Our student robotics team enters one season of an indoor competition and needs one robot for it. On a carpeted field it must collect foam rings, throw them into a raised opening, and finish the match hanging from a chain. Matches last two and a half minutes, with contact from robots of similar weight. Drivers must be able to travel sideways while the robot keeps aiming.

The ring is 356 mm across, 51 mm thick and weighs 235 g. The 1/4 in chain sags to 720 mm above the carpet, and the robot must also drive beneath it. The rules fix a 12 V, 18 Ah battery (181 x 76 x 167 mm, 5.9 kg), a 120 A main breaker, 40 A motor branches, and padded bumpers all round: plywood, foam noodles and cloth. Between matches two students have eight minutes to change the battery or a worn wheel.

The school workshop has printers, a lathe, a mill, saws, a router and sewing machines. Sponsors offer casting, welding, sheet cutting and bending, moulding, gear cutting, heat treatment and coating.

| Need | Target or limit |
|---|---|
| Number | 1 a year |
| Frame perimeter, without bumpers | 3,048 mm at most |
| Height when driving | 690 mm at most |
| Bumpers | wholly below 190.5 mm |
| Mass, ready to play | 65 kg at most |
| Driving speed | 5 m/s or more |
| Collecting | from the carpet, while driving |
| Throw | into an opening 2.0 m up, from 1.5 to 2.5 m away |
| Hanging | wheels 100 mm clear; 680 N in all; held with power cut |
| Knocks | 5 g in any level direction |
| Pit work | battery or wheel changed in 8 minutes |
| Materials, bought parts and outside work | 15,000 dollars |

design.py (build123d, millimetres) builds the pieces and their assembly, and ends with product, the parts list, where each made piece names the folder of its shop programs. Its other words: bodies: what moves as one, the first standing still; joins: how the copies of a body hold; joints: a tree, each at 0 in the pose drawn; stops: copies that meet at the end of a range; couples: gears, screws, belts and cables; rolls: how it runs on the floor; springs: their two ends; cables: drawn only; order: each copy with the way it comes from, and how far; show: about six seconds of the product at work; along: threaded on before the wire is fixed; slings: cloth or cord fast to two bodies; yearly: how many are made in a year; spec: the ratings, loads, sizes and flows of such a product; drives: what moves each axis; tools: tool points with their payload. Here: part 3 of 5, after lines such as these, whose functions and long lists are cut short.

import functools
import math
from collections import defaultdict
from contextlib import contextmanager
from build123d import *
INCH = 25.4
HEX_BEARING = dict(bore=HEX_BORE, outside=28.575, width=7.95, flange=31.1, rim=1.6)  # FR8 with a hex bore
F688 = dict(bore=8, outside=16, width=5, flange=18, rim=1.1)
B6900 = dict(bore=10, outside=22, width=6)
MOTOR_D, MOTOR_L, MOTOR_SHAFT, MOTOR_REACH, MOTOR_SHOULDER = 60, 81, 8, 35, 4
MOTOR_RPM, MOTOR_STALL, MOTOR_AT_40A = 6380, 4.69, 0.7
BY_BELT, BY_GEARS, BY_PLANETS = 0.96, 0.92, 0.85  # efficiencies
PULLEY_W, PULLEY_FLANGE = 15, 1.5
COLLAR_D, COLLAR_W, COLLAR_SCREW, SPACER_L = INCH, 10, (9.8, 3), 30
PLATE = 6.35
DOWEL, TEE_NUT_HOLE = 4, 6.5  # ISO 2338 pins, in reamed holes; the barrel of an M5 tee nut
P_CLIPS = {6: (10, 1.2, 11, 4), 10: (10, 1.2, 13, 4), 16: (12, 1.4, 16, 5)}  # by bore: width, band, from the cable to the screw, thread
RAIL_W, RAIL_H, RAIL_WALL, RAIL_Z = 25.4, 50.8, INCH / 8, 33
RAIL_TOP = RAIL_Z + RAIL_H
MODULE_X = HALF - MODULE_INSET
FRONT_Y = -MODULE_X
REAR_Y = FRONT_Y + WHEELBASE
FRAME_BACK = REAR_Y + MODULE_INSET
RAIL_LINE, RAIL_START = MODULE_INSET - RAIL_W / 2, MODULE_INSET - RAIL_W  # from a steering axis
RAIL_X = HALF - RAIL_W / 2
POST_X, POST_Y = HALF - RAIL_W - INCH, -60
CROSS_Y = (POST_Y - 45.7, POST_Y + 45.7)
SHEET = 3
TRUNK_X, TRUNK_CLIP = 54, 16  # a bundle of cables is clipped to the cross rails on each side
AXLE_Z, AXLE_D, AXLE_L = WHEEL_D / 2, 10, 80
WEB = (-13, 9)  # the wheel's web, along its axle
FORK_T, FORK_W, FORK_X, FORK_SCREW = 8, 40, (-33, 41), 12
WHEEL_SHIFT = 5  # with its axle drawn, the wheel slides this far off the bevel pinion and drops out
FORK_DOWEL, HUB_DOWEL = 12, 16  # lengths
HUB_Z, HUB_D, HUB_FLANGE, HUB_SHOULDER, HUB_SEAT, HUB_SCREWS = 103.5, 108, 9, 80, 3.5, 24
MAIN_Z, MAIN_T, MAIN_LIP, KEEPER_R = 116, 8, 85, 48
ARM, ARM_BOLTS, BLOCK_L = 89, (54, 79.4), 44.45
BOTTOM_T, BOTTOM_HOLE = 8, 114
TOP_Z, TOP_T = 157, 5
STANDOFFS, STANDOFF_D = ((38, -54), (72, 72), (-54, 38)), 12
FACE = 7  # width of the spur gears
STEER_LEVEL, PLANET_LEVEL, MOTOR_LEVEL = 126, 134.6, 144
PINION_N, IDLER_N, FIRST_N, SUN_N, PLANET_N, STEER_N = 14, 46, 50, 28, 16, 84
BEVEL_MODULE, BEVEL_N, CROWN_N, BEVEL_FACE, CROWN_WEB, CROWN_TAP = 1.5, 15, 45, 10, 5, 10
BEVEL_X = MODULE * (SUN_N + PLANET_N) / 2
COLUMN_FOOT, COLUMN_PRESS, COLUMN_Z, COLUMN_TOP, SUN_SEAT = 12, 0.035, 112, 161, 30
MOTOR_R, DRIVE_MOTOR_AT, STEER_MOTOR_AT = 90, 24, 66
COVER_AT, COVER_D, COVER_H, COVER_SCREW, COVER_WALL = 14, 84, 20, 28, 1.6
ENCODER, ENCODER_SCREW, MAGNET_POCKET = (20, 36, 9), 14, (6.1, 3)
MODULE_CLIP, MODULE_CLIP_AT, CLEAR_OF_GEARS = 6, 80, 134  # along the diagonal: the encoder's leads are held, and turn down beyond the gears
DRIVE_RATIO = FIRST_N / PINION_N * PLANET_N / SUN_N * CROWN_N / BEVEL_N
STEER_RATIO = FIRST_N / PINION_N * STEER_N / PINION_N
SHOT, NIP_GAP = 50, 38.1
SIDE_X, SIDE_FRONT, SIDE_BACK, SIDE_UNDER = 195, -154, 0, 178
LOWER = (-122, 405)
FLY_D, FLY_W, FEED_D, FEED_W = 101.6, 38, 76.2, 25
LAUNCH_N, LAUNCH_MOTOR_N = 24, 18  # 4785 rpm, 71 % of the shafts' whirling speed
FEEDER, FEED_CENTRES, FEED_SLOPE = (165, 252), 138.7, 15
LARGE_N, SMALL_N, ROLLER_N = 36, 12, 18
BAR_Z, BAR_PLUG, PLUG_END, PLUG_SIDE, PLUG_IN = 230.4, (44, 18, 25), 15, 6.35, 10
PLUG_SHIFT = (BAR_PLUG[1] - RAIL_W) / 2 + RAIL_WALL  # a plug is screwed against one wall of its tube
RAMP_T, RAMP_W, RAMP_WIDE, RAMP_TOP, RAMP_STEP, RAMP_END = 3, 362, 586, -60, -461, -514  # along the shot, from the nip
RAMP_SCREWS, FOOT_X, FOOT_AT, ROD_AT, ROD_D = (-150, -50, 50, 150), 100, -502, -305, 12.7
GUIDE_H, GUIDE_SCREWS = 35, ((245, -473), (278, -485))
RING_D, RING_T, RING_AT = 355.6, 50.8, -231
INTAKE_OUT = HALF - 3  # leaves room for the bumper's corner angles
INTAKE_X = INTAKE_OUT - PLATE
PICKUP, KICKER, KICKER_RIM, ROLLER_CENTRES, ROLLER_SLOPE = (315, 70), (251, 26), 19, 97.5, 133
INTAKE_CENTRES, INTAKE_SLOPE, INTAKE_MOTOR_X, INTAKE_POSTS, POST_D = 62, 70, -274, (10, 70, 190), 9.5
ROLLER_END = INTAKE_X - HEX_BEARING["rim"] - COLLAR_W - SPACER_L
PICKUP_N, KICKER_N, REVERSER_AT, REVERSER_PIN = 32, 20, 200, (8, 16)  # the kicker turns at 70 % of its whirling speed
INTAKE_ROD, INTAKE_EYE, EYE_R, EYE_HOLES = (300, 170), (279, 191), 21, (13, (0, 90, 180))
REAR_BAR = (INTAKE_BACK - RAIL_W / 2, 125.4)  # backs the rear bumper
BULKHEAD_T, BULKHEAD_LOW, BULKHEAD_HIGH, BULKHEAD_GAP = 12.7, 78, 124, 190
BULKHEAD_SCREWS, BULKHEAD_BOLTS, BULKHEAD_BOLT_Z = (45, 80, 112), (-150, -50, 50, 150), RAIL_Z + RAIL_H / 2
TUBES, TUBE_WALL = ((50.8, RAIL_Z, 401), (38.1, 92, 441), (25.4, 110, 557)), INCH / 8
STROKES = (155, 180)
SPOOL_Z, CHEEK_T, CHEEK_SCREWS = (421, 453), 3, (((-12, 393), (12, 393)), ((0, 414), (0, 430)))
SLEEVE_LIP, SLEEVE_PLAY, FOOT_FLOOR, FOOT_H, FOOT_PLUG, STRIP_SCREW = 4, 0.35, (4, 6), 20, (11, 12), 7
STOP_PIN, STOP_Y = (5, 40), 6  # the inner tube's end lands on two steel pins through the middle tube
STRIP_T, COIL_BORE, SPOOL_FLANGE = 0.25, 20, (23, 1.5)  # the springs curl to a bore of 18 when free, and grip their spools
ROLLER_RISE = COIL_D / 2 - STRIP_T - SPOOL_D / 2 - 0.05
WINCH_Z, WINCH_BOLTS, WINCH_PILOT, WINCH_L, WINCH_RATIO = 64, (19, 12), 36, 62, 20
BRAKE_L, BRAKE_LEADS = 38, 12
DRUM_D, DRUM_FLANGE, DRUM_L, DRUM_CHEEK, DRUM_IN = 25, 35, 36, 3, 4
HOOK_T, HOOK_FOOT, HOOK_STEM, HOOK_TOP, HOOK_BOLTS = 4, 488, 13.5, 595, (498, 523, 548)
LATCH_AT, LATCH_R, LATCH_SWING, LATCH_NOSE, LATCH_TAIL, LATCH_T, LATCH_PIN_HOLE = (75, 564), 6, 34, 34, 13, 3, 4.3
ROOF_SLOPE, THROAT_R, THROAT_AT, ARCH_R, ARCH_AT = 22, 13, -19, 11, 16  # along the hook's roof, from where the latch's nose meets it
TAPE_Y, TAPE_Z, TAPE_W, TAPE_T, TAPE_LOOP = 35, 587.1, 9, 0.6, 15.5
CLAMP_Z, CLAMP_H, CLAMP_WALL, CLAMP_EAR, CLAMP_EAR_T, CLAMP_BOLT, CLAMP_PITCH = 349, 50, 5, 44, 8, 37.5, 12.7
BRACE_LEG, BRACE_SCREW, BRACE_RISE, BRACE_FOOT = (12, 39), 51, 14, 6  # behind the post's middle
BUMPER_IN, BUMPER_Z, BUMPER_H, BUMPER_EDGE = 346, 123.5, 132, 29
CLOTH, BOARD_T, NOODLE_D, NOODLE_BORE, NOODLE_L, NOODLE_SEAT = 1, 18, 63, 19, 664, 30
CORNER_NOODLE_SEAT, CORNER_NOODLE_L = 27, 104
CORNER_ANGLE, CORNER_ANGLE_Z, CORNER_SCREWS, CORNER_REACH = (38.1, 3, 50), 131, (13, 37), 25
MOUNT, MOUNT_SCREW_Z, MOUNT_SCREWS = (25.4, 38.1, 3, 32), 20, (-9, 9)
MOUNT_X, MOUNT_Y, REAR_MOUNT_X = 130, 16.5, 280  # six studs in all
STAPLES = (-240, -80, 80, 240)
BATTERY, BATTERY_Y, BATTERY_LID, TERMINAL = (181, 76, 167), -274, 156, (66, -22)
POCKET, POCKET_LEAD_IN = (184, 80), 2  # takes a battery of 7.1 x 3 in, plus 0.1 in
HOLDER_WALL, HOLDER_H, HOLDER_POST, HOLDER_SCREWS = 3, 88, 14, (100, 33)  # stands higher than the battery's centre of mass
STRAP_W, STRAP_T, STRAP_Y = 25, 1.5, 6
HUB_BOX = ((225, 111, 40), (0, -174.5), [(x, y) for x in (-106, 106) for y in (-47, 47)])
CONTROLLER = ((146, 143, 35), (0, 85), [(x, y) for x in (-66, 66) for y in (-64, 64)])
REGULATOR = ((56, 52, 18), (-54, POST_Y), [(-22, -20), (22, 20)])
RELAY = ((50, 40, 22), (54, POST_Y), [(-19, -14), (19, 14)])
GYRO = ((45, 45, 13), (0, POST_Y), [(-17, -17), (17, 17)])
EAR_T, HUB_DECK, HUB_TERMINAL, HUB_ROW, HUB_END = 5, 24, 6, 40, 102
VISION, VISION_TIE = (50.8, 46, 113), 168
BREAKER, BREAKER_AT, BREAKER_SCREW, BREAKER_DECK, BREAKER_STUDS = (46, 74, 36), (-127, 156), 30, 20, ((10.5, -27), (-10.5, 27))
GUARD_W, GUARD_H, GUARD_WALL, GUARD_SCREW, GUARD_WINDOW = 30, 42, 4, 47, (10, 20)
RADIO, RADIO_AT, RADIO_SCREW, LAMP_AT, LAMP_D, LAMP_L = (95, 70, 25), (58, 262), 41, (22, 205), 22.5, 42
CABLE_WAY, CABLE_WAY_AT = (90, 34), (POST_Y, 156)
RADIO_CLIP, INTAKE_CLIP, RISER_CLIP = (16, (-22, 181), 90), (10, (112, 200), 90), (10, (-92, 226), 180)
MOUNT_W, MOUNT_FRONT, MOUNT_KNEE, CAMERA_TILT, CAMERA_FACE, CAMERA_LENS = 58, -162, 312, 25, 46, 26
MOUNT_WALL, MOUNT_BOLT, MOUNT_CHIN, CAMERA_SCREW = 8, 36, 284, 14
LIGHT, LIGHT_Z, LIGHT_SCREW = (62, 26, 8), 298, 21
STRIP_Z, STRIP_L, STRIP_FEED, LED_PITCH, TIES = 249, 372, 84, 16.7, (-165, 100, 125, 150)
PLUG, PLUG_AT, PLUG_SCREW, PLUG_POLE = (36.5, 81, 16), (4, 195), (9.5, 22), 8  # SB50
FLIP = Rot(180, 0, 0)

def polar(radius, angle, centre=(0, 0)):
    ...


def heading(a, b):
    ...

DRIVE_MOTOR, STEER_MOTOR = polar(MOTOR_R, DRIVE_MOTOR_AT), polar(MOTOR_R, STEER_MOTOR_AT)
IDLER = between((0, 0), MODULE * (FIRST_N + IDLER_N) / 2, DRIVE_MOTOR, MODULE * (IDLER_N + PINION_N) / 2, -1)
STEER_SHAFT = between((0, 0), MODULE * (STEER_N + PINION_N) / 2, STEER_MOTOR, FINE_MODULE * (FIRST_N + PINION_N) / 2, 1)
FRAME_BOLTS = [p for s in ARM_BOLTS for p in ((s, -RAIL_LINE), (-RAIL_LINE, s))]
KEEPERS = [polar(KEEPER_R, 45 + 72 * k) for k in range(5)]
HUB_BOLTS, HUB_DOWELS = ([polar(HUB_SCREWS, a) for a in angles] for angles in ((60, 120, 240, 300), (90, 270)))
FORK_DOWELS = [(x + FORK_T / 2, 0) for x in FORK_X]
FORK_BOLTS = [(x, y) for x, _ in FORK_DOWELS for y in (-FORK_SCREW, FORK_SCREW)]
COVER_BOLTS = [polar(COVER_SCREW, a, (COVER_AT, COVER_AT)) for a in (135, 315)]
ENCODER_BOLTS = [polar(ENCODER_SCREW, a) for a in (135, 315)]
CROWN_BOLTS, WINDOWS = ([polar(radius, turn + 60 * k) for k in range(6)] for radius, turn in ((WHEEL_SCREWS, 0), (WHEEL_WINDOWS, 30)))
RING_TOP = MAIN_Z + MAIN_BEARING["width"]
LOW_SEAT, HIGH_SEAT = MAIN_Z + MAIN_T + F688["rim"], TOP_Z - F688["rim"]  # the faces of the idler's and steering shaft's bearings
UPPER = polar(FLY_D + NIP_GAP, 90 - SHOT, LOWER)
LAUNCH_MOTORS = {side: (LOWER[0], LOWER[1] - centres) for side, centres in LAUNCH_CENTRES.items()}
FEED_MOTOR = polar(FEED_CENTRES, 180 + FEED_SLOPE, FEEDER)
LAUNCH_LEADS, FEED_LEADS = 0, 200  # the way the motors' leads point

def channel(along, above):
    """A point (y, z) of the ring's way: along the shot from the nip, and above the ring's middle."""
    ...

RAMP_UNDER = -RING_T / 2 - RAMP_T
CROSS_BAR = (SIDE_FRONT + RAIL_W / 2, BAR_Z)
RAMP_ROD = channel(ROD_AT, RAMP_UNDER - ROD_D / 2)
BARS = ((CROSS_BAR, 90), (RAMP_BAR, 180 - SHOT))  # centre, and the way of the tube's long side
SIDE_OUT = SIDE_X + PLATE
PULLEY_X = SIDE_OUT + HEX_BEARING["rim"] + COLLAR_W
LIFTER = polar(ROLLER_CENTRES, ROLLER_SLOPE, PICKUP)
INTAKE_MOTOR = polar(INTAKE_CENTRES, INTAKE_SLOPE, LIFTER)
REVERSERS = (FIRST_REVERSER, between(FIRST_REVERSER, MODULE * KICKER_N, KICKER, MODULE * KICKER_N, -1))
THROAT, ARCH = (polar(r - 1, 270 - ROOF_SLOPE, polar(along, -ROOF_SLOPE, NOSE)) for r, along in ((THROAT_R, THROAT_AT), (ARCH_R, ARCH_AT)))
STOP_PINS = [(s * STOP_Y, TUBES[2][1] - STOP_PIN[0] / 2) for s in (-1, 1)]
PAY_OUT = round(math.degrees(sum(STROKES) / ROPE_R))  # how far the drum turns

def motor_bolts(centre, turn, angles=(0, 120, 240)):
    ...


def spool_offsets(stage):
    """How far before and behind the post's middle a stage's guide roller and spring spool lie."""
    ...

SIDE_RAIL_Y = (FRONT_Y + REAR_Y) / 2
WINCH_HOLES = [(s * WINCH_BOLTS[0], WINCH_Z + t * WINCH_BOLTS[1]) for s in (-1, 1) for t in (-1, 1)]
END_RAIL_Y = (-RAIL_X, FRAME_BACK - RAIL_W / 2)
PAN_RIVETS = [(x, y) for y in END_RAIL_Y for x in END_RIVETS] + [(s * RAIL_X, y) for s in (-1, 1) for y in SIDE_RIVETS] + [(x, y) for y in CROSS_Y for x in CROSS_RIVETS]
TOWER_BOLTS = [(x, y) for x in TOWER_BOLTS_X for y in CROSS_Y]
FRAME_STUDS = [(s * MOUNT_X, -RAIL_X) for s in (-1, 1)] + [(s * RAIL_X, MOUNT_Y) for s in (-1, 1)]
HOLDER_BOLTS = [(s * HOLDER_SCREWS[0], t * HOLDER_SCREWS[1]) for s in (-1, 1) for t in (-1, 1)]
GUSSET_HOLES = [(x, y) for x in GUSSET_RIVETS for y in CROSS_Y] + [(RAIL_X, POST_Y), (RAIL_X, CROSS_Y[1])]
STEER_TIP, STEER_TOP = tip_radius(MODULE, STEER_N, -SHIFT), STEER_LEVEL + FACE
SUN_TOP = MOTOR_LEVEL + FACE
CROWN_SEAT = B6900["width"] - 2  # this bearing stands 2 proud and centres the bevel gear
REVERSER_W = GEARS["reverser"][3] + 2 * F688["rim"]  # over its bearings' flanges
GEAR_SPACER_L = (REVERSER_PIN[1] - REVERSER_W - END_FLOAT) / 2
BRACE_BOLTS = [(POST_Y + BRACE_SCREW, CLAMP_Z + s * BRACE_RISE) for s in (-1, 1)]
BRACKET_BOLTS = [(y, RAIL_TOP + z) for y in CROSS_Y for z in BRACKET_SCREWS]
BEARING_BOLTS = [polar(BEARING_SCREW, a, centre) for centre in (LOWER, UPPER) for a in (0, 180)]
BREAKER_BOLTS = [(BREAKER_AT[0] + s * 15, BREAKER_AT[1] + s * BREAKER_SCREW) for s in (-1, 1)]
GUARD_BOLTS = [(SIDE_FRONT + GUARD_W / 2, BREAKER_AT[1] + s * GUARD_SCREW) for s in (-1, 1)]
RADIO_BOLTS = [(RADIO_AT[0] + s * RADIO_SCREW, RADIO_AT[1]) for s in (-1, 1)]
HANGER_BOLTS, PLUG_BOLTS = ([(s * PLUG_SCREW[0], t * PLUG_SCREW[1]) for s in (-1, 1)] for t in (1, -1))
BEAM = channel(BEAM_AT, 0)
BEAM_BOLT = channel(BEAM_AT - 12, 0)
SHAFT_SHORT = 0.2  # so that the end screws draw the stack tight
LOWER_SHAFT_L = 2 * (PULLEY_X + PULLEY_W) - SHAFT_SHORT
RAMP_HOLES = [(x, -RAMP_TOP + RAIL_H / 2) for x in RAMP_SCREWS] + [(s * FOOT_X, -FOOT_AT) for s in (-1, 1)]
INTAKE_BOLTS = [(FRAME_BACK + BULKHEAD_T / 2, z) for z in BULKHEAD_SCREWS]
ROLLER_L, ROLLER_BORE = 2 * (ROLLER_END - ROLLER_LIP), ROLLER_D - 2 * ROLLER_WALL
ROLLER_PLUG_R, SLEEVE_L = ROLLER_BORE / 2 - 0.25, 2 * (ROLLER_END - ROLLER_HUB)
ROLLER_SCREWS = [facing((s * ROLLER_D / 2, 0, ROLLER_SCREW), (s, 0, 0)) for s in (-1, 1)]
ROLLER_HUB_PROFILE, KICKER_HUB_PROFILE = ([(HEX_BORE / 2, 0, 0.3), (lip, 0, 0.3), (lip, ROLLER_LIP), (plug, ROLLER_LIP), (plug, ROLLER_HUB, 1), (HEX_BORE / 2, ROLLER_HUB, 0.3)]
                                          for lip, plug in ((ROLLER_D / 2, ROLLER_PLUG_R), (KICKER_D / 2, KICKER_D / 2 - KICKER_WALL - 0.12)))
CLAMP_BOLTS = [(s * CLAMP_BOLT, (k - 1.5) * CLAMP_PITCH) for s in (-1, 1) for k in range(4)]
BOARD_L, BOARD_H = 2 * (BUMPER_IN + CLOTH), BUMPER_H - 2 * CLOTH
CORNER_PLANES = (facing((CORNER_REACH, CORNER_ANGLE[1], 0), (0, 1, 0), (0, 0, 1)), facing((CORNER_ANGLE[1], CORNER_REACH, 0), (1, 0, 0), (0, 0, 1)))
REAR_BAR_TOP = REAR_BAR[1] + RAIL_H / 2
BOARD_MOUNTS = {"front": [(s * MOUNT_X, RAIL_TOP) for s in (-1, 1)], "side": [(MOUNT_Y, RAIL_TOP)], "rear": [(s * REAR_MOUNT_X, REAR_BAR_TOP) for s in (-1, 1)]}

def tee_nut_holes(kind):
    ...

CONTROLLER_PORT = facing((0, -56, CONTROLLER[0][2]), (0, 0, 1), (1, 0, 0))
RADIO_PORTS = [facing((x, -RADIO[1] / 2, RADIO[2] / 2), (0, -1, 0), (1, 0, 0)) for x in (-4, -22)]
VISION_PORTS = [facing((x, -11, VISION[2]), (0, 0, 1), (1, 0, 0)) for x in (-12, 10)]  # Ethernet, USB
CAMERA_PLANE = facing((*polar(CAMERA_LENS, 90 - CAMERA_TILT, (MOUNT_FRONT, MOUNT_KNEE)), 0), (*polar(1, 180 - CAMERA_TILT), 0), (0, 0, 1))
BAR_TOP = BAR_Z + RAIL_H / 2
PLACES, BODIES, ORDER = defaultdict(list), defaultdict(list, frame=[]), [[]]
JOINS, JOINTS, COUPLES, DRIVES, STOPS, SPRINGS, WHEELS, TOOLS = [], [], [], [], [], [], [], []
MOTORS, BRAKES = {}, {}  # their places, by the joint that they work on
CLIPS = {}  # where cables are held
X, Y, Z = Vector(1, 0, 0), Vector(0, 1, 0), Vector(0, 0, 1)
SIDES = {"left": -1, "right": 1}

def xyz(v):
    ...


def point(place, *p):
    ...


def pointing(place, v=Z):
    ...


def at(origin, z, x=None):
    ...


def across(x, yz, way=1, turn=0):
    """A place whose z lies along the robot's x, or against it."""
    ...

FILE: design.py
def copy(piece, place, body="frame"):
    PLACES[piece].append(place)
    BODIES[body].append(f"{piece}-{len(PLACES[piece])}")
    return BODIES[body][-1]


def step(names, way, travel, after=(), **more):
    if after:
        more["path"] = [xyz(Vector(way) * travel), *map(xyz, after)]
    elif travel:
        more.update({"from": xyz(way), "travel": travel})
    ORDER[-1].append({"put": names, **more})


def fit(piece, places, travel=0, body="frame", way=None, **more):
    """Puts copies on from one way, or each along its own z; "after" lists the moves that bring them there."""
    names, ways = [], defaultdict(list)
    for place in places if isinstance(places, list) else [places]:
        names.append(copy(piece, place, body))
        ways[tuple(xyz(way or pointing(place)))].append(names[-1])
    for each, batch in ways.items():
        step(batch, each, travel, **more)
    return names if isinstance(places, list) else names[0]


def screws(piece, places, body="frame"):
    return fit(piece, places, int(piece.rpartition("x")[2]) + 2, body)


def spread(place, points, z=0):
    return [place * Pos(*p, z) for p in points]


def bolts(piece, nut, places, grip, body="frame"):
    screws(piece, places, body)
    fit(nut, [p * Pos(0, 0, -grip) * FLIP for p in places], 12, body)


def washers_and_nuts(places):
    fit("Washer M5", places, 14)
    fit("Lock nut M5", [p * Pos(0, 0, 1) for p in places], 14)


@contextmanager
def bench(name, way=None, travel=0, **more):
    """What is built aside first, and then put on as one."""
    ORDER.append([])
    yield
    steps = ORDER.pop()
    ORDER[-1].append({"group": name, "steps": steps})
    step(["@" + name], way, travel, **more)


def bearing(kind, place, seat, outer, inner, way=None, join="press"):
    """Pressed or bonded into its seat; a flanged one comes from its flange's side."""
    rings = [copy(f"{kind} outer ring", place, outer), copy(f"{kind} inner ring", place, inner)]
    step(rings, way or -pointing(place), 12)
    JOINS.append([rings[0], seat, join])
    return rings[1]


def hinge(name, on, place, axis=None, **more):
    JOINTS.append({"name": name, "type": "hinge", "on": on, "moves": name, "at": point(place, 0, 0, 0), "axis": xyz(axis or pointing(place)), **more})


def geared(follows, drive, ratio, follower, driver, **more):
    COUPLES.append({"follows": follows, "drive": drive, "ratio": round(ratio, 6), "between": [follower, driver], **more})


def mesh(a, teeth_a, turn_a, b, teeth_b):
    """How the gear at b is turned, so that its teeth lie between those of the gear at a."""
    line = heading(a, b)
    return line + 180 + ((line - turn_a) * teeth_a / 360 % 1 + 0.5) * 360 / teeth_b


def motor(joint, place, turn=0, axis=None):
    """Puts a motor on from behind, with its rotor turned; gives the rotor's place and both copies."""
    rotor, MOTORS[joint] = place * Rot(0, 0, turn), place
    parts = [copy("Motor", place), copy("Motor rotor", rotor, joint + " rotor")]
    step(parts, -pointing(place), 40)
    hinge(joint + " rotor", "frame", place, axis)
    return rotor, parts


def driven(joint, parts, ratio, efficiency, **more):
    gain = ratio * efficiency
    DRIVES.append({"joint": joint, "by": parts, "rated": round(MOTOR_AT_40A * gain, 2), "peak": round(MOTOR_STALL * gain, 1), "speed": round(MOTOR_RPM * 6 / ratio), **more})


def motor_screw(joint, rotor):
    """Keeps a pinion or pulley on its motor; the glue is thread locker."""
    body = joint + " rotor"
    fit("Washer M4", rotor * Pos(0, 0, MOTOR_REACH), 5, body)
    JOINS.append([screws("Button screw M4x10", rotor * Pos(0, 0, MOTOR_REACH + 1), body), BODIES[body][0], "glue"])


def on_motor(piece, joint, rotor):
    name = fit(piece, rotor, 35, joint + " rotor")
    motor_screw(joint, rotor)
    return name


def p_clip(d, place):
    """Screws a cable clip down; gives the middle of its bore."""
    _, band, reach, thread = P_CLIPS[d]
    fit(f"P-clip {d}", place, 10)
    screws(f"Button screw M{thread}x8", place * Pos(reach, 0, 2 * band))
    return (place * Pos(0, 0, band + d / 2)).position


def plate_clip(name, clip, x, facing_x):
    bore, centre, way = clip
    CLIPS[name] = p_clip(bore, across(x, centre, facing_x, way))


def studs(points, top):
    fit("Cap screw M5x16", [Pos(*p, top - RAIL_WALL) * FLIP for p in points], 75)


def lay_frame():
    fit("Belly pan", Pos(0, 0, RAIL_Z - SHEET))
    fit("Front rail", Pos(0, END_RAIL_Y[0]), 60)
    fit("Rear rail", Pos(0, END_RAIL_Y[1]), 60)
    for name, side in SIDES.items():
        fit(f"{name.title()} side rail", Pos(side * RAIL_X, SIDE_RAIL_Y) * Rot(0, 0, 90), 60)
    fit("Cross rail", [Pos(0, y) for y in CROSS_Y], 60)
    fit("Rivet", [p * FLIP for p in spread(Pos(), PAN_RIVETS, RAIL_Z - SHEET)], 15)
    gussets = [Pos(0, 0, RAIL_TOP + SHEET) * Rot(0, 180, 0), Pos(0, 0, RAIL_TOP)]
    fit("Gusset", gussets, 10, way=Z)
    fit("Rivet", [Pos(s * x, y, RAIL_TOP + SHEET) for s in (-1, 1) for x, y in GUSSET_HOLES], 15)
    fit("Launcher bracket", [at((s * SIDE_X, y, RAIL_TOP), (0, s, 0), (-s, 0, 0)) for s in (-1, 1) for y in CROSS_Y], 10, way=Z)
    screws("Cap screw M5x65", [p * FLIP for p in spread(Pos(), TOWER_BOLTS, RAIL_Z - SHEET)])
    studs(FRAME_STUDS, RAIL_TOP)
    for name, side in SIDES.items():
        for rail, y in zip(("front", "rear"), CROSS_Y):
            CLIPS[f"{name} {rail} trunk"] = p_clip(TRUNK_CLIP, at((side * TRUNK_X, y, RAIL_TOP), Z, X * -side))


CORNERS = {"front left": (-MODULE_X, FRONT_Y, 0), "front right": (MODULE_X, FRONT_Y, 90), "rear right": (MODULE_X, REAR_Y, 180), "rear left": (-MODULE_X, REAR_Y, 270)}


def lay_caster(name, hub_at):
    """The hub with its forks, bevel gears and wheel; the bevels lie on the hub's +x."""
    steer, wheel, shaft = f"{name} steering", f"{name} wheel", f"{name} bevel shaft"
    axle = hub_at * across(0, (0, AXLE_Z))
    web = axle * Rot(0, 0, 90 + 180 / CROWN_N)
    hub = fit("Hub", hub_at, 0, steer)
    dowels = fit(f"Dowel {DOWEL}x{HUB_DOWEL}", spread(hub_at, HUB_DOWELS, RING_TOP - HUB_DOWEL / 2), 12, steer)
    dowels += fit(f"Dowel {DOWEL}x{FORK_DOWEL}", spread(hub_at, FORK_DOWELS, HUB_Z - FORK_DOWEL / 2), 12, steer, -Z)
    JOINS.extend([dowel, hub, "press"] for dowel in dowels)
    bearing("Bevel bearing", hub_at * Pos(BEVEL_X, 0, HUB_Z), hub, steer, shaft)
    pinion = fit("Bevel pinion", hub_at * Pos(BEVEL_X, 0, AXLE_Z) * Rot(0, 180, 0), 70, shaft)
    fit("Fork", [axle * Pos(0, 0, x) for x in FORK_X], 20, steer, -Z)
    screws("Cap screw M5x16", spread(hub_at, FORK_BOLTS, HUB_Z + HUB_SEAT), steer)
    with bench(f"{name} wheel set", -pointing(axle), WHEEL_SHIFT, after=[Z * -110]):
        rim = fit("Wheel", web, 0, wheel)
        tread = fit("Tread", web, 45, wheel)
        bearing("Wheel bearing", web * Pos(0, 0, WEB[0]), rim, wheel, steer)
        fit("Short axle spacer", web * Pos(0, 0, WEB[0] + B6900["width"]), 30, steer)
        bearing("Wheel bearing", web * Pos(0, 0, WEB[1] - CROWN_SEAT), rim, wheel, steer, pointing(web))
        crown = fit("Crown gear", web * Pos(0, 0, BEVEL_X), 15, wheel)
        screws("Button screw M4x12", spread(web, CROWN_BOLTS, WEB[1] + CROWN_WEB), wheel)
        fit("Long axle spacer", web * Pos(0, 0, WEB[1] - CROWN_SEAT + B6900["width"]), 15, steer)
    fit("Short axle spacer", web * Pos(0, 0, FORK_X[0] + FORK_T), 24, steer, -Z, after=[pointing(axle) * -30])
    fit("Axle bolt", axle * Pos(0, 0, FORK_X[1] + FORK_T), 95, steer)
    fit("Lock nut M8", axle * Pos(0, 0, FORK_X[0]) * FLIP, 15, steer)
    JOINS.append([tread, rim, "glue"])
    hinge(wheel, steer, axle, X)
    hinge(shaft, steer, hub_at * Pos(BEVEL_X, 0, HUB_Z))
    geared(shaft, wheel, CROWN_N / BEVEL_N * round(pointing(axle).X), pinion, crown)
    WHEELS.append([wheel, tread])

def lay_module(name, x, y, turn):
    steer, wheel, shaft, double, idler, pinion = (f"{name} {part}" for part in ("steering", "wheel", "bevel shaft", "double gear", "idler", "steering shaft"))
    base, swing = Pos(x, y) * Rot(0, 0, turn), (0 if x < 0 else 180) - turn  # the bevels face inboard
    hub_at, planet_at = base * Rot(0, 0, swing), polar(BEVEL_X, swing)
    sun_turn = mesh(planet_at, PLANET_N, swing, (0, 0), SUN_N)
    idler_turn = mesh((0, 0), FIRST_N, 0, IDLER, IDLER_N)
    shaft_turn = mesh((0, 0), STEER_N, swing, STEER_SHAFT, PINION_N)
    idler_at, shaft_at = base * Pos(*IDLER) * Rot(0, 0, idler_turn), base * Pos(*STEER_SHAFT) * Rot(0, 0, shaft_turn)
    middle = sum(ARM_BOLTS) / 2
    fit("Rail block", [base * Pos(middle, -RAIL_LINE, RAIL_TOP), base * Pos(-RAIL_LINE, middle, RAIL_TOP) * Rot(0, 0, 90)], 10)
    hinge(steer, "frame", base * Pos(0, 0, MAIN_Z))
    with bench(f"{name} module", Z, 150):
        plate = fit("Main plate", base * Pos(0, 0, MAIN_Z))
        bearing("Main bearing", base * Pos(0, 0, MAIN_Z), plate, "frame", steer)
        screws("Button screw M5x6", [p * FLIP for p in spread(base, KEEPERS, MAIN_Z)])
        for place, body in ((idler_at, idler), (shaft_at, pinion)):
            bearing("Flanged bearing", place * Pos(0, 0, LOW_SEAT) * FLIP, plate, "frame", body)
        with bench(f"{name} caster", -Z, 45):
            lay_caster(name, hub_at)
        with bench(f"{name} turntable", Z, 40):
            gear = fit("Steering gear", hub_at, 0, steer)
            column = fit("Centre column", hub_at, 25, steer)
            magnet = fit("Encoder magnet", hub_at * Pos(0, 0, COLUMN_TOP - MAGNET_POCKET[1]), 5, steer)
            bearing("Bevel bearing", hub_at * Pos(BEVEL_X, 0, STEER_TOP) * FLIP, gear, steer, shaft)
        screws("Button screw M5x20", spread(hub_at, HUB_BOLTS, STEER_TOP), steer)
        planet = fit("Planet gear", hub_at * Pos(BEVEL_X, 0, PLANET_LEVEL), 12, shaft)
        clip = fit("E-clip", hub_at * Pos(BEVEL_X, 0, PLANET_LEVEL + FACE), 12, shaft, -pointing(hub_at, X))
        with bench(f"{name} double gear set", Z, 30):
            sun = fit("Sun gear", base * Rot(0, 0, sun_turn), 0, double)
            first = fit("Drive gear", base * Pos(0, 0, MOTOR_LEVEL), 10, double)
            bearing("Column bearing", base * Pos(0, 0, PLANET_LEVEL), sun, double, steer, join="glue")
            bearing("Column bearing", base * Pos(0, 0, SUN_TOP) * FLIP, sun, double, steer, join="glue")
        circlip = fit("Circlip", base * Pos(0, 0, SUN_TOP), 10, steer)
        rotors = {}
        for joint, centre, way, gear_at, teeth, gear_turn in ((wheel, DRIVE_MOTOR, DRIVE_MOTOR_AT, IDLER, IDLER_N, idler_turn), (steer, STEER_MOTOR, STEER_MOTOR_AT, STEER_SHAFT, FIRST_N, shaft_turn)):
            leads = max((way - 60, way, way + 60), key=lambda a: math.cos(math.radians(a - swing)))  # inboard
            rotors[joint] = motor(joint, base * Pos(*centre, MAIN_Z) * Rot(0, 0, leads), mesh(gear_at, teeth, gear_turn, centre, PINION_N) - leads)
            screws("Button screw M5x16", spread(base, motor_bolts(centre, way), MAIN_Z + MAIN_T))
        small = fit("Steering shaft", shaft_at, 42, pinion)
        large = fit("Steering input gear", shaft_at * Pos(0, 0, MOTOR_LEVEL), 20, pinion)
        with bench(f"{name} idler set", Z, 42):
            spindle = fit("Idler shaft", idler_at, 0, idler)
            between_gear = fit("Idler gear", idler_at * Pos(0, 0, MOTOR_LEVEL), 20, idler)
        drive_pinion, steer_pinion = on_motor("Drive pinion", wheel, rotors[wheel][0]), on_motor("Steering pinion", steer, rotors[steer][0])
        fit("Module standoff", spread(base, STANDOFFS, MAIN_Z + MAIN_T), 40)
        with bench(f"{name} lid", Z, 15):
            lid = fit("Top plate", base * Pos(0, 0, TOP_Z))
            for place, body in ((idler_at, idler), (shaft_at, pinion)):
                bearing("Flanged bearing", place * Pos(0, 0, HIGH_SEAT), lid, "frame", body)
        screws("Cap screw M5x50", spread(base, STANDOFFS, TOP_Z + TOP_T))
        CLIPS[name] = p_clip(MODULE_CLIP, base * Pos(*polar(MODULE_CLIP_AT, 45), TOP_Z + TOP_T) * Rot(0, 0, -45))
        fit("Steering encoder", base * Pos(0, 0, TOP_Z + TOP_T) * Rot(0, 0, 45), 10)
        screws("Cap screw M3x8", spread(base, ENCODER_BOLTS, TOP_Z + TOP_T + 4))
        fit("Module cover", base * Pos(COVER_AT, COVER_AT, TOP_Z + TOP_T) * Rot(0, 0, 45), 25)
        screws("Button screw M4x25", spread(base, COVER_BOLTS, TOP_Z + TOP_T + COVER_H))
    fit("Bottom plate", base * Pos(0, 0, RAIL_Z - BOTTOM_T), 40, way=-Z)
    screws("Cap screw M5x100", spread(base, FRAME_BOLTS, MAIN_Z + MAIN_T))
    JOINS.extend([[column, gear, "press"], [magnet, column, "glue"], [first, sun, "press"], [between_gear, spindle, "press"], [clip, f"Bevel pinion-{len(WHEELS)}", "snap"], [circlip, column, "snap"]])
    hinge(double, steer, base * Pos(0, 0, PLANET_LEVEL))
    hinge(idler, "frame", idler_at * Pos(0, 0, MOTOR_LEVEL))
    hinge(pinion, "frame", shaft_at * Pos(0, 0, MOTOR_LEVEL))
    geared(double, shaft, -PLANET_N / SUN_N, sun, planet)
    geared(idler, double, -FIRST_N / IDLER_N, between_gear, first)  # the steering's angle adds to the double gear's here
    geared(wheel + " rotor", idler, -IDLER_N / PINION_N, drive_pinion, between_gear)
    geared(pinion, steer, -STEER_N / PINION_N, small, gear)
    geared(steer + " rotor", pinion, -FIRST_N / PINION_N, steer_pinion, large)
    driven(wheel, rotors[wheel][1], DRIVE_RATIO, BY_GEARS, **{"with": steer})
    driven(steer, rotors[steer][1], STEER_RATIO, BY_GEARS)


def plug(piece, place, box):
    JOINS.append([fit(piece, place, 16), box, "snap"])


def lay_boards():
    for piece, (_, centre, feet) in (("Power hub", HUB_BOX), ("Controller", CONTROLLER), ("Regulator", REGULATOR), ("Brake relay", RELAY), ("Gyro", GYRO)):
        fit(piece, Pos(*centre, RAIL_Z), 60)
        bolts("Button screw M4x16", "Lock nut M4", [p * FLIP for p in spread(Pos(*centre), feet, RAIL_Z - SHEET)], SHEET + EAR_T)
    holder = Pos(0, BATTERY_Y, RAIL_Z)
    box = fit("Battery holder", holder, 60)
    pads = fit("Battery pad", [holder * at((0, s * POCKET[1] / 2, HOLDER_H / 2), Y * -s, X) for s in (-1, 1)], 10, after=[Z * 80])
    JOINS.extend([pad, box, "glue"] for pad in pads)
    screws("Cap screw M5x100", [p * FLIP for p in spread(holder, HOLDER_BOLTS, -SHEET)])
    washers_and_nuts(spread(holder, HOLDER_BOLTS, HOLDER_H))
    plug("Ethernet plug", Pos(*CONTROLLER[1], RAIL_Z) * CONTROLLER_PORT.location, "Controller-1")


def lay_stage(post, stage, fixed, moving):
    """Draws the next wider tube over a sliding one, with the sleeve, shoe, springs and rollers between them."""
    (wide, _, _), (slider, foot, _), size = TUBES[stage], TUBES[stage + 1], ("Lower", "Upper")[stage]
    (roller, spool), z, out = spool_offsets(stage), SPOOL_Z[stage], pointing(post, X)
    for s in (-1, 1):
        parts = [copy(f"{size} spring coil", post * at((0, s * spool, z), (s, 0, 0), (0, s, 0)), fixed), copy(f"{size} spring strip", post * Pos(0, s * (slider + STRIP_T) / 2, foot + STRIP_SCREW), moving)]
        step(parts, pointing(post, Y * s), 40)
        SPRINGS.append({"copy": parts[1], "from": [fixed, point(post, 0, s * (slider + STRIP_T) / 2, z + ROLLER_RISE)], "to": [moving, point(post, 0, s * (slider + STRIP_T) / 2, foot + 1)]})
    sleeve = fit(f"{size} sleeve", post, 360, fixed, -Z)
    shoe = fit(f"{size} shoe", post, 25, moving, -Z)
    screws("Button screw M3x8", [post * at((0, s * (slider / 2 + STRIP_T), foot + STRIP_SCREW), (0, s, 0)) for s in (-1, 1)], moving)
    pins = fit("Stop pin", [post * across(STOP_PIN[1] / 2, p) for p in STOP_PINS], 45, moving) if stage == 0 else []
    tube = fit(("Outer tube", "Middle tube")[stage], post, 380, fixed, -Z)
    fit(f"{size} roller", [post * across(0.2 - wide / 2, (s * roller, z + ROLLER_RISE)) for s in (-1, 1)], 55, fixed)
    for end in (-1, 1):
        fit(f"{size} spool", [post * across(end * (wide / 2 - 0.2), (s * spool, z), -end) for s in (-1, 1)], 20, fixed, out * end)
    cheeks = [fit(f"{size} cheek", post * across(x, (0, 0)), 10, fixed, out * s) for s, x in ((1, wide / 2), (-1, -wide / 2 - CHEEK_T))]
    screws("Button screw M3x8", [post * across(s * (wide / 2 + CHEEK_T), p, s) for s in (-1, 1) for p in CHEEK_SCREWS[stage]], fixed)
    axles = [post * across(wide / 2 + CHEEK_T, (s * y, h)) for s in (-1, 1) for y, h in ((spool, z), (roller, z + ROLLER_RISE))]
    bolts(("Cap screw M5x65", "Cap screw M5x55")[stage], "Lock nut M5", axles, wide + 2 * CHEEK_T, fixed)
    return {"sleeve": sleeve, "shoe": shoe, "cheek": cheeks[0], "tube": tube, "pins": pins}


def lay_climber(name, side):
    middle, inner, drum = f"{name} lift", f"{name} hook", f"{name} drum"
    post = Pos(side * POST_X, POST_Y) * Rot(0, 0, 90 - 90 * side)
    out, half = pointing(post, X), TUBES[2][0] / 2
    with bench(f"{name} post", Z, 160):
        tube = fit("Inner tube", post, 0, inner)
        upper = lay_stage(post, 1, middle, inner)
        lower = lay_stage(post, 0, "frame", middle)
        hooks = [fit("Hook", post * across(x, (0, 0)), 10, inner, out * s) for s, x in ((1, half), (-1, -half - HOOK_T))]
        bolts("Button screw M5x40", "Lock nut M5", [post * across(half + HOOK_T, (0, z)) for z in HOOK_BOLTS], 2 * (half + HOOK_T), inner)
        for s in (-1, 1):
            latch, pivot = f"{name} {'rear' if s == side else 'front'} latch", post * at((0, s * LATCH_AT[0], LATCH_AT[1]), (s, 0, 0), (0, s, 0))
            flap = fit("Latch", pivot, 20, latch, -Z)
            hinge(latch, inner, pivot, -pointing(pivot), range=[0, LATCH_SWING])
            STOPS.extend({"joint": latch, "at": end, "between": [flap, hooks[0]]} for end in (0, LATCH_SWING))
        bolts("Button screw M4x40", "Lock nut M4", [post * across(half + HOOK_T, (s * LATCH_AT[0], LATCH_AT[1])) for s in (-1, 1)], 2 * (half + HOOK_T), inner)
    face = post * across(-INCH, (0, WINCH_Z))
    with bench(f"{name} winch", -out, 50, after=[Z * 120]):
        behind = face * Pos(0, 0, -WINCH_L) * Rot(0, 0, 90)
        gearbox = [copy("Winch gearbox", face), copy("Winch gearbox input", behind, drum + " rotor"), copy("Winch gearbox output", face, drum)]
        step(gearbox, Z, 0)
        BRAKES[drum] = behind * Pos(0, 0, -BRAKE_L)
        step([copy("Winch brake", BRAKES[drum]), copy("Winch brake hub", BRAKES[drum], drum + " rotor")], -out, 40)
        _, parts = motor(drum, BRAKES[drum])
        screws("Cap screw M5x50", spread(behind, motor_bolts((0, 0), 0, (0, 180)), 5))
        fit("Drum", face * Pos(0, 0, DRUM_IN), 40, drum)
        end_screw(face * Pos(0, 0, DRUM_IN + DRUM_L), drum)
    fit("Cap screw M5x65", [post * across(INCH + RAIL_WALL, p) for p in WINCH_HOLES], 95)
    fit("Post brace", at((side * POST_X, POST_Y, CLAMP_Z), (0, 0, -side), (-side, 0, 0)), 35, way=-out)
    fit("Post collar", post * Pos(0, 0, CLAMP_Z), 35, way=out)
    for s in (-1, 1):
        heads = [post * across(CLAMP_EAR_T + 0.5, (y, CLAMP_Z + z)) for y, z in CLAMP_BOLTS if y * s > 0]
        screws("Cap screw M4x25", heads)
        fit("Lock nut M4", [p * Pos(0, 0, -2 * CLAMP_EAR_T - 1) * FLIP for p in heads], 10, after=[pointing(post, Y * s) * 60])
    JOINS.extend([pin, upper["tube"], "press"] for pin in lower["pins"])
    hinge(drum, "frame", face, range=[0, PAY_OUT])
    driven(drum, parts, WINCH_RATIO, BY_PLANETS, brake=True)
    for joint, on, stroke, stage in ((middle, "frame", STROKES[0], lower), (inner, middle, STROKES[1], upper)):
        JOINTS.append({"name": joint, "type": "slide", "on": on, "moves": joint, "at": point(post, 0, 0, TUBES[0][2]), "axis": [0, 0, 1], "range": [0, stroke]})
        STOPS.append({"joint": joint, "at": stroke, "between": [stage["shoe"], stage["sleeve"]]})
        COUPLES.append({"follows": joint, "drive": drum, "ratio": stroke / PAY_OUT, "cable": True})
    STOPS.extend([{"joint": middle, "at": 0, "between": [upper["cheek"], lower["sleeve"]]}, {"joint": inner, "at": 0, "between": [tube, lower["pins"][0]]}])
    geared(drum + " rotor", drum, WINCH_RATIO, gearbox[1], gearbox[2], unit=True)
    TOOLS.append({"on": hooks[0], "at": point(post, 0, -side * THROAT[0], THROAT[1] + THROAT_R), "payload_kg": 29})
    return hooks[1]


def end_screw(place, body):
    """Into the end of the body's shaft; the glue is thread locker."""
    fit("Washer M6", place, 5, body)
    shaft = next(name for name in BODIES[body] if "shaft" in name or "output" in name)
    JOINS.append([screws("Button screw M6x12", place * Pos(0, 0, 1.6), body), shaft, "glue"])


def collar(x, centre, way, body, shaft, travel=12, turn=0):
    place = across(x, centre, way, turn)
    JOINS.append([fit("Hex collar", place, travel, body), shaft, "clamp"])
    screws("Cap screw M3x8", place * at((*COLLAR_SCREW, COLLAR_W / 2), Y), body)


def lay_shaft(body, piece, centre, left, stack):
    """A shaft with the same row of pieces on each half, listed from the plate inward; gives the shaft."""
    with bench(f"{body} set", X, 40):
        shaft = fit(piece, across(left, centre), 0, body)
        for side in (-1, 1):
            x = SIDE_X - sum(wide for _, wide in stack)
            collar(side * (x - COLLAR_W), centre, side, body, shaft, 190)
            for part, wide in stack[::-1]:
                fit(part, across(side * x, centre, side), 180, body)
                x += wide
    return shaft


def lay_bar(piece, centre, way, half=SIDE_X, from_side=X):
    bar = Pos(0, *centre) * Rot(way - 90, 0, 0)
    plugs = [bar * at((s * half, PLUG_SHIFT, 0), (s, 0, 0), (0, 0, 1)) for s in (-1, 1)]
    with bench(piece.lower() + " set", from_side, 20):
        fit(piece, bar)
        fit("Bar plug", plugs, 30)
        screws("Button screw M5x12", [bar * at((s * (half - PLUG_IN), -RAIL_W / 2, t * PLUG_SIDE), -Y) for s in (-1, 1) for t in (-1, 1)])
    return [p for plug in plugs for p in spread(plug, [(-PLUG_END, 0), (PLUG_END, 0)], PLATE)]


RAMP = at((0, *channel(0, RAMP_UNDER)), (0, *polar(1, 90 - SHOT)), X)
BELTS = {"Lower launcher belt": [(LAUNCH_MOTORS[-1], LAUNCH_MOTOR_N), (LOWER, LAUNCH_N)], "Upper launcher belt": [(LAUNCH_MOTORS[1], LAUNCH_MOTOR_N), (UPPER, LAUNCH_N), (LOWER, LAUNCH_N)],
         "Feeder belt": [(FEED_MOTOR, SMALL_N), (FEEDER, LARGE_N)], "Intake belt": [(LIFTER, LARGE_N), (INTAKE_MOTOR, SMALL_N)], "Roller belt": [(LIFTER, ROLLER_N), (PICKUP, ROLLER_N)]}


def belted(piece, x, *links):
    """An endless belt is laid round its loose pulleys on the bench, and slides on with them."""
    belt = fit(piece, across(x, (0, 0)), in_place="wound")
    COUPLES.extend({"follows": follows, "drive": drive, "between": [follower, driver], "belt": belt} for follows, drive, follower, driver in links)


def lay_launcher():
    flange, fly, feed = SIDE_OUT + HEX_BEARING["rim"], [("Hex spacer", SPACER_L)] + 2 * [("Launcher wheel", FLY_W)], [("Hex spacer", SPACER_L)] + 2 * [("Feed wheel", FEED_W)]
    rows = {"lower launcher": ("Lower shaft", LOWER, -LOWER_SHAFT_L / 2, fly), "upper launcher": ("Upper shaft", UPPER, SHAFT_SHORT / 2 - flange, fly),
            "feeder": ("Upper shaft", FEEDER, SHAFT_SHORT / 2 - flange, feed + feed[:2])}
    plates = {-1: fit("Left launcher plate", across(-SIDE_OUT, (0, 0)))}
    ends = lay_bar("Cross bar", *BARS[0]) + lay_bar("Ramp bar", *BARS[1]) + [across(s * SIDE_OUT, RAMP_ROD, s) for s in (-1, 1)]
    fit("Ramp rod", across(-SIDE_X, RAMP_ROD), 20)
    shafts = {body: lay_shaft(body, *row) for body, row in rows.items()}
    plates[1] = fit("Right launcher plate", across(SIDE_X, (0, 0)), 40)
    screws("Button screw M5x16", ends)
    for body, (_, centre, _, _) in rows.items():
        hinge(body, "frame", across(0, centre), X if centre == LOWER else -X)
        for side in (-1, 1):
            bearing("Hex bearing", across(side * flange, centre, -side), plates[side], "frame", body)
            ORDER[-1][-1]["travel"] = 35
    screws("Button screw M5x8", [across(s * flange, p, s) for s in (-1, 1) for p in BEARING_BOLTS])
    for body, side, centre, leads, teeth, belt in (("lower launcher", -1, LAUNCH_MOTORS[-1], LAUNCH_LEADS, (LAUNCH_MOTOR_N, LAUNCH_N), "Lower launcher belt"),
                                                   ("upper launcher", 1, LAUNCH_MOTORS[1], LAUNCH_LEADS, (LAUNCH_MOTOR_N, LAUNCH_N), "Upper launcher belt"),
                                                   ("feeder", 1, FEED_MOTOR, FEED_LEADS, (SMALL_N, LARGE_N), "Feeder belt")):
        rotor, parts = motor(body, across(side * SIDE_X, centre, side, leads), axis=X if side < 0 else -X)
        screws("Button screw M5x12", [across(side * SIDE_OUT, p, side) for p in motor_bolts(centre, leads)])
        axis, over_idler = rows[body][1], body == "upper launcher"  # this belt runs over an idler on the lower shaft
        turning = [body] + ["lower launcher"] * over_idler
        for each in turning:
            collar(side * flange, rows[each][1], side, each, shafts[each], 30)
        with bench(f"{belt.lower()} set", X * side, 35):
            small = fit(f"Motor pulley {teeth[0]}", rotor, 0, body + " rotor")
            large = fit(f"Pulley {teeth[1]}", across(side * PULLEY_X, axis, side), 20, body)
            links = [(body + " rotor", body, small, large)]
            if over_idler:
                idler = [copy("Idler pulley", across(PULLEY_X, LOWER), "belt idler"), copy("Idler pulley race", across(PULLEY_X, LOWER), "lower launcher")]
                step(idler, X, 20)
                hinge("belt idler", "frame", across(PULLEY_X, LOWER), -X)
                links.append(("belt idler", body, idler[0], large))
            belted(belt, side * (PULLEY_X + PULLEY_W / 2), *links)
        motor_screw(body, rotor)
        for each in turning:
            end_screw(across(side * (PULLEY_X + PULLEY_W), rows[each][1], side), each)
        if side > 0:
            end_screw(across(-flange, axis, -1), body)
        driven(body, parts, teeth[1] / teeth[0], BY_BELT)
    with bench("ramp set", pointing(RAMP), 1, after=[pointing(RAMP, Y) * 480]):
        ramp = fit("Ramp", RAMP)
        fit("Ring guide", [RAMP * Pos(0, 0, RAMP_T), RAMP * Pos(0, 0, RAMP_T + GUIDE_H) * Rot(0, 180, 0)], 10, way=pointing(RAMP))
        screws("Tapping screw 4.2x16", [RAMP * Pos(s * x, -y) * FLIP for s in (-1, 1) for x, y in GUIDE_SCREWS])
    screws("Button screw M3x8", spread(RAMP, RAMP_HOLES[:4], RAMP_T))
    TOOLS.append({"on": ramp, "at": [0, *xyz(channel(RING_AT, 0))], "payload_kg": 0.235})
    for side, piece in ((-1, "Beam emitter"), (1, "Beam receiver")):
        fit(piece, across(side * SIDE_X, BEAM, -side, 180 - SHOT), 12)
        screws("Cap screw M3x12", across(side * (SIDE_X - 6), BEAM_BOLT, -side))
    fit("Edge trim", [across(s * SIDE_X, CABLE_WAY_AT, s) for s in (-1, 1)], 12)
    for name, side in SIDES.items():
        plate_clip(f"{name} riser", RISER_CLIP, side * SIDE_X, -side)
    lay_front()
    fit("Main breaker", across(SIDE_OUT, BREAKER_AT), 20)
    screws("Button screw M4x10", [across(SIDE_OUT + EAR_T, p) for p in BREAKER_BOLTS])
    fit("Breaker guard", across(SIDE_OUT, (GUARD_BOLTS[0][0], BREAKER_AT[1])), 45)
    screws("Button screw M4x10", [across(SIDE_OUT + GUARD_WALL, p) for p in GUARD_BOLTS])
    fit("Signal lamp", across(-SIDE_OUT, LAMP_AT, -1), 45)
    fit("Lamp nut", across(-SIDE_X, LAMP_AT), 40, after=[Z * -200])
    fit("Radio", RADIO_PLACE, 20)
    screws("Button screw M4x10", [across(-SIDE_OUT - EAR_T, p, -1) for p in RADIO_BOLTS])
    for port in RADIO_PORTS:
        plug("Ethernet plug", RADIO_PLACE * port.location, "Radio-1")


RADIO_PLACE, VISION_PLACE = across(-SIDE_OUT, RADIO_AT, -1, 180), Pos(POST_X, POST_Y - INCH - VISION[1] / 2, RAIL_TOP + SHEET)
CAMERA = across(0, (0, 0)) * CAMERA_PLANE.location * Pos(0, 0, -MOUNT_WALL)
LIGHT_PLACE, PLUG_PLACE = at((0, MOUNT_FRONT, LIGHT_Z), -Y, X), at((PLUG_AT[0], SIDE_FRONT - SHEET, PLUG_AT[1]), -Y, X)


def lay_front():
    """Camera, lights and battery plug on the cross bar."""
    with bench("camera set", -Y, 60):
        fit("Camera mount", across(0, (0, 0)))
        fit("Camera", CAMERA, 15, way=-pointing(CAMERA))
        screws("Tapping screw 2.9x16", [CAMERA * Pos(s * CAMERA_SCREW, 0, -8) * FLIP for s in (-1, 1)])
        fit("Light controller", LIGHT_PLACE, 10)
        screws("Tapping screw 2.9x16", spread(LIGHT_PLACE, [(-LIGHT_SCREW, 0), (LIGHT_SCREW, 0)], LIGHT[2]))
    screws("Button screw M3x8", [Pos(s * MOUNT_BOLT, CROSS_BAR[0], BAR_TOP + EAR_T) for s in (-1, 1)])
    JOINS.append([fit("LED strip", at((0, SIDE_FRONT, STRIP_Z), -Y, X), 15), "Cross bar-1", "glue"])
    JOINS.extend([tie, "Cross bar-1", "tie"] for tie in fit("Bar tie", [across(x, CROSS_BAR) for x in TIES], in_place="tied"))
    fit("Plug hanger", PLUG_PLACE * Pos(0, 0, -SHEET), 20)
    screws("Flat screw M3x8", spread(PLUG_PLACE, HANGER_BOLTS))
    fit("Battery plug", PLUG_PLACE, 20)
    screws("Cap screw M3x20", spread(PLUG_PLACE, PLUG_BOLTS, PLUG[2]))


def lay_bulkhead():
    back = FRAME_BACK + BULKHEAD_T
    fit("Intake bulkhead", at((0, back, 0), -Y, X), 20, way=Y)
    fit("Cap screw M5x12", [at((x, FRAME_BACK - RAIL_WALL, BULKHEAD_BOLT_Z), -Y) for x in BULKHEAD_BOLTS], 45)
    fit("Ramp foot", [across(s * FOOT_X, (0, 0)) for s in (-1, 1)], 20, way=Y)
    screws("Button screw M5x20", [at((s * FOOT_X, back + 8, BULKHEAD_BOLT_Z), Y) for s in (-1, 1)])


def lay_reverser(body, place):
    """A gear on two ball bearings, between spacers on a shoulder screw; place lies on the left plate's inner face."""
    fit("Gear spacer", place, 5)
    with bench(f"{body} set", X, 15):
        gear = fit("Reversing gear", place * Pos(0, 0, GEAR_SPACER_L + F688["rim"]), 0, body)
        for end in (Pos(0, 0, GEAR_SPACER_L), Pos(0, 0, GEAR_SPACER_L + REVERSER_W) * FLIP):
            bearing("Flanged bearing", place * end, gear, body, "frame")
    fit("Gear spacer", place * Pos(0, 0, GEAR_SPACER_L + REVERSER_W), 5)
    fit("Gear pin", place * Pos(0, 0, REVERSER_PIN[1]), 25)
    hinge(body, "frame", place * Pos(0, 0, REVERSER_PIN[1] / 2), -X)
    return gear


def lay_roller(body, centre, turn):
    """A shaft with its tube, and with what lies between that and the right plate; gives the shaft."""
    kind = "Kicker" if body == "kicker" else "Roller"
    hinge(body, "frame", across(0, centre), -X)
    with bench(f"{body} set", -X, 30):
        shaft = fit("Intake shaft", across(-INTAKE_OUT, centre, 1, turn), 0, body)
        with bench(f"{body} tube set", X, 640):
            tube = fit(f"{kind} tube", across(-ROLLER_L / 2, centre), 0, body)
            JOINS.append([fit(f"{kind} sleeve", across(-SLEEVE_L / 2, centre), 590, body), tube, "press"])
            for s in (-1, 1):
                place = across(s * ROLLER_END, centre, -s, turn)
                hub = fit(f"{kind} hub", place, 25, body, X * s)
                if body == "kicker":  # bonded to both, so that the tube stiffens the shaft
                    JOINS.extend([[hub, tube, "glue"], [hub, shaft, "glue"]])
                else:
                    screws("Tapping screw 2.9x13", [place * plane.location for plane in ROLLER_SCREWS], body)
        fit("Hex spacer", across(ROLLER_END, centre, 1, turn), 50, body)
        collar(ROLLER_END + SPACER_L, centre, 1, body, shaft, 20, turn)
    return shaft


def lay_intake():
    """Built up from the right plate: belts and gears slide on over the shafts' free ends, and the left plate closes it."""
    inner, outer_row = INTAKE_X - HEX_BEARING["rim"], ROLLER_END + SPACER_L
    first = mesh(PICKUP, PICKUP_N, 0, REVERSERS[0], KICKER_N)
    turns = (first, mesh(REVERSERS[0], KICKER_N, first, REVERSERS[1], KICKER_N))
    rollers = {"intake": (LIFTER, 0), "pickup roller": (PICKUP, 0), "kicker": (KICKER, mesh(REVERSERS[1], KICKER_N, turns[1], KICKER, KICKER_N))}
    posts = motor_bolts(INTAKE_MOTOR, 0, INTAKE_POSTS)

    def slide_on(piece, body, x, travel=50):
        centre, turn = rollers[body]
        return fit(piece, across(-x, centre, 1, turn), travel, body, -X)

    def side_plate(name, x):
        plate, side = fit(f"{name.title()} intake plate", across(x, (0, 0))), SIDES[name]
        for body, (centre, turn) in rollers.items():
            bearing("Hex bearing", across(side * inner, centre, side, turn), plate, "frame", body)

    side_plate("right", INTAKE_X)
    ends = lay_bar("Rear bar", REAR_BAR, 90, INTAKE_X, -X)
    studs([(s * REAR_MOUNT_X, RAIL_X) for s in (-1, 1)], REAR_BAR_TOP)
    shafts = {body: lay_roller(body, *where) for body, where in rollers.items()}
    fit("Intake rod", across(-INTAKE_X, INTAKE_ROD), 20, way=-X)
    slide_on("Short hex spacer", "pickup roller", ROLLER_END + PULLEY_W)
    slide_on("Hex spacer", "kicker", outer_row)
    with bench("intake belt set", -X, 50):
        rotor, by = motor("intake", across(INTAKE_MOTOR_X, INTAKE_MOTOR, -1, INTAKE_POSTS[2]))
        small = on_motor("Motor pulley 12", "intake", rotor)
        belted("Intake belt", -ROLLER_END - PULLEY_W / 2, ("intake rotor", "intake", small, slide_on("Pulley 36", "intake", ROLLER_END + PULLEY_W, 20)))
    with bench("roller belt set", -X, 40):
        pulleys = [slide_on("Pulley 18", body, outer_row, 20) for body in ("pickup roller", "intake")]
        belted("Roller belt", -outer_row + PULLEY_W / 2, ("pickup roller", "intake", *pulleys))
    collar(-outer_row, LIFTER, -1, "intake", shafts["intake"], 20, 180)
    pickup, kicker = slide_on("Pickup gear", "pickup roller", inner - 1), slide_on("Kicker gear", "kicker", inner - 1)  # their bosses face the bearings
    fit("Motor standoff", [across(-INTAKE_X, p) for p in posts], 30, way=-X)
    with bench("left intake side", -X, 30):
        side_plate("left", -INTAKE_OUT)
        reversers = [lay_reverser(f"reverser {k + 1}", across(-INTAKE_X, REVERSERS[k], 1, turn)) for k, turn in enumerate(turns)]
    screws("Button screw M5x16", [across(s * INTAKE_OUT, INTAKE_ROD, s) for s in (-1, 1)])
    screws("Flat screw M5x16", ends)
    screws("Flat screw M5x75", [across(-INTAKE_OUT, p, -1) for p in posts])
    geared("reverser 1", "pickup roller", -PICKUP_N / KICKER_N, reversers[0], pickup)
    geared("reverser 2", "reverser 1", -1, reversers[1], reversers[0])
    geared("kicker", "reverser 2", -1, kicker, reversers[1])
    driven("intake", by, LARGE_N / SMALL_N, BY_BELT)

def lay_bumpers():
    sides = [Pos(0, 0, BUMPER_Z) * Rot(0, 0, 90 * k) for k in range(4)]
    inner, boards, linings = BUMPER_IN + CLOTH, [], []
    mounts = [at((x, way * BUMPER_IN, z), X * -way, Y * -way) for way, kind in ((-1, "front"), (1, "rear")) for x, z in BOARD_MOUNTS[kind]]
    mounts += [at((s * BUMPER_IN, MOUNT_Y, RAIL_TOP), Y * s, X * -s) for s in (-1, 1)]
    with bench("bumpers", Z, 620):
        for k, (side, kind) in enumerate(zip(sides, ("Front", "Side", "Rear", "Side"))):
            place = at((0, -inner, 0), -Y, X) if k < 3 else at((0, -inner - BOARD_T, 0), Y, -X)
            with bench(f"bumper side {k + 1}", pointing(side, -Y), 30):
                boards.append(fit(f"{kind} bumper board", side * place))
                outside = side * place * (Pos(0, 0, BOARD_T) if k < 3 else Pos())
                fit("Tee nut", [p if k < 3 else p * FLIP for p in spread(outside, tee_nut_holes(kind.lower()))], 12)
                for s in (-1, 1):
                    noodle = side * across(-NOODLE_L / 2, (-inner - BOARD_T - NOODLE_SEAT, s * NOODLE_D / 2))
                    JOINS.append([fit("Noodle", noodle, 30, way=pointing(side, -Y)), boards[k], "glue"])  # taped
                linings.append(fit(f"{kind} bumper lining", side * place * Pos(0, 0, -CLOTH if k < 3 else BOARD_T), 10, way=pointing(side, Y)))
                fit("Staple", [side * at((x, -BUMPER_IN, s * (BOARD_H / 2 - 14)), Y, X) for x in STAPLES for s in (-1, 1)], 10)
        for k in range(4):
            corner = Rot(0, 0, 90 * k) * Pos(-BUMPER_IN, -BUMPER_IN, CORNER_ANGLE_Z)
            fit("Corner angle", corner, 60)
            screws("Wood screw 4x16", [corner * plane.location * Pos(z, 0) for plane in CORNER_PLANES for z in CORNER_SCREWS])
        noodles = fit("Corner noodle", [side * Pos(inner + CORNER_NOODLE_SEAT, -inner - CORNER_NOODLE_SEAT, -CORNER_NOODLE_L / 2) for side in sides], 130)
        JOINS.extend([noodle, board, "glue"] for noodle, board in zip(noodles, boards))  # taped
        for k, kind in ((0, "Front"), (0, "Corner"), (1, "Long"), (2, "Long"), (3, "Plain")):
            JOINS.append([fit(f"{kind} bumper cloth", sides[k], 90, way=pointing(sides[k], -Y)), linings[k], "sew"])  # one cloth, folded round the board
        fit("Bumper mount", mounts, 110, way=Z)
        screws("Button screw M5x20", [mount * across(MOUNT[2], (MOUNT_SCREW_Z, z)) for mount in mounts for z in MOUNT_SCREWS])
    washers_and_nuts([mount * at((BUMPER_IN - RAIL_X, MOUNT[2], 0), Y) for mount in mounts])


def lay_robot():
    lay_frame()
    for name, corner in CORNERS.items():
        lay_module(name, *corner)
    lay_bulkhead()
    hooks = [lay_climber(name, side) for name, side in SIDES.items()]
    lay_boards()
    with bench("launcher", Z, 560):
        lay_launcher()
    screws("Button screw M5x16", [across(s * SIDE_OUT, p, s) for s in (-1, 1) for p in BRACKET_BOLTS])
    screws("Button screw M5x12", [across(s * (SIDE_OUT + BRACE_FOOT), p, s) for s in (-1, 1) for p in BRACE_BOLTS])
    screws("Tapping screw 2.9x13", spread(RAMP, RAMP_HOLES[4:], RAMP_T))
    plate_clip("radio", RADIO_CLIP, -SIDE_OUT, -1)
    plate_clip("intake", INTAKE_CLIP, -SIDE_OUT, -1)
    with bench("intake unit", Y, 160):
        lay_intake()
    screws("Button screw M5x16", [across(s * INTAKE_OUT, p, s) for s in (-1, 1) for p in INTAKE_BOLTS])
    vision = fit("Vision computer", VISION_PLACE, 20, way=-Y)
    JOINS.append([vision, "Outer tube-2", "glue"])  # self-adhesive hook-and-loop tape
    JOINS.append([fit("Post tie", Pos(POST_X, POST_Y - VISION[1] / 2, VISION_TIE) * Rot(0, 0, 90), in_place="tied"), vision, "tie"])
    plug("Ethernet plug", VISION_PLACE * VISION_PORTS[0].location, vision)
    plug("USB plug", VISION_PLACE * VISION_PORTS[1].location, vision)
    battery = fit("Battery", Pos(0, BATTERY_Y, RAIL_Z), 180)
    JOINS.append([fit("Battery strap", at((0, BATTERY_Y + STRAP_Y, 0), -Y, X), in_place="threaded"), battery, "tie"])
    lay_bumpers()
    strap = fit("Hook strap", Pos(0, POST_Y + TAPE_Y, TAPE_Z), 0, "left hook", in_place="tied")
    JOINS.extend([strap, hook, "tie"] for hook in hooks)
    ring = RAMP * Pos(0, -RING_AT, -RAMP_UNDER)
    fit("Ring", ring, 480, "ring", pointing(RAMP, -Y))
    JOINTS.append({"name": "ring", "type": "slide", "on": "frame", "moves": "ring", "at": point(ring, 0, 0, 0), "axis": xyz(pointing(RAMP, -Y)), "range": [0, 600], "loose": True})


lay_robot()

# ---- Wiring: a socket is a place whose z is the way that its lead leaves; a wire is its cores' diameter and colours
CABLES, BEND = [], 3.6  # bend radius, in diameters
RED_CORE, BLACK_CORE = "#c8301e rubber", "black rubber"
SLEEVED_PLUS, MAIN_PLUS, MAIN_MINUS = (11, [RED_CORE]), (9, [RED_CORE]), (9, [BLACK_CORE])  # 6 AWG
MOTOR_PAIR, SMALL_PAIR, CAN_PAIR = (3.6, [RED_CORE, BLACK_CORE]), (1.8, [RED_CORE, BLACK_CORE]), (1.5, ["#d8c820 rubber", "#2a8a3a rubber"])  # 12, 18 and 22 AWG
ETHERNET, USB, THREE_CORE = (4.5, [BLACK_CORE]), (3.5, [BLACK_CORE]), (1.3, [RED_CORE, "white rubber", BLACK_CORE])
CAN_IN, CAN_OUT = -1, 1


def bend_radius(kind):
    d, cores = kind
    return d * (BEND + (len(cores) - 1) / 2)
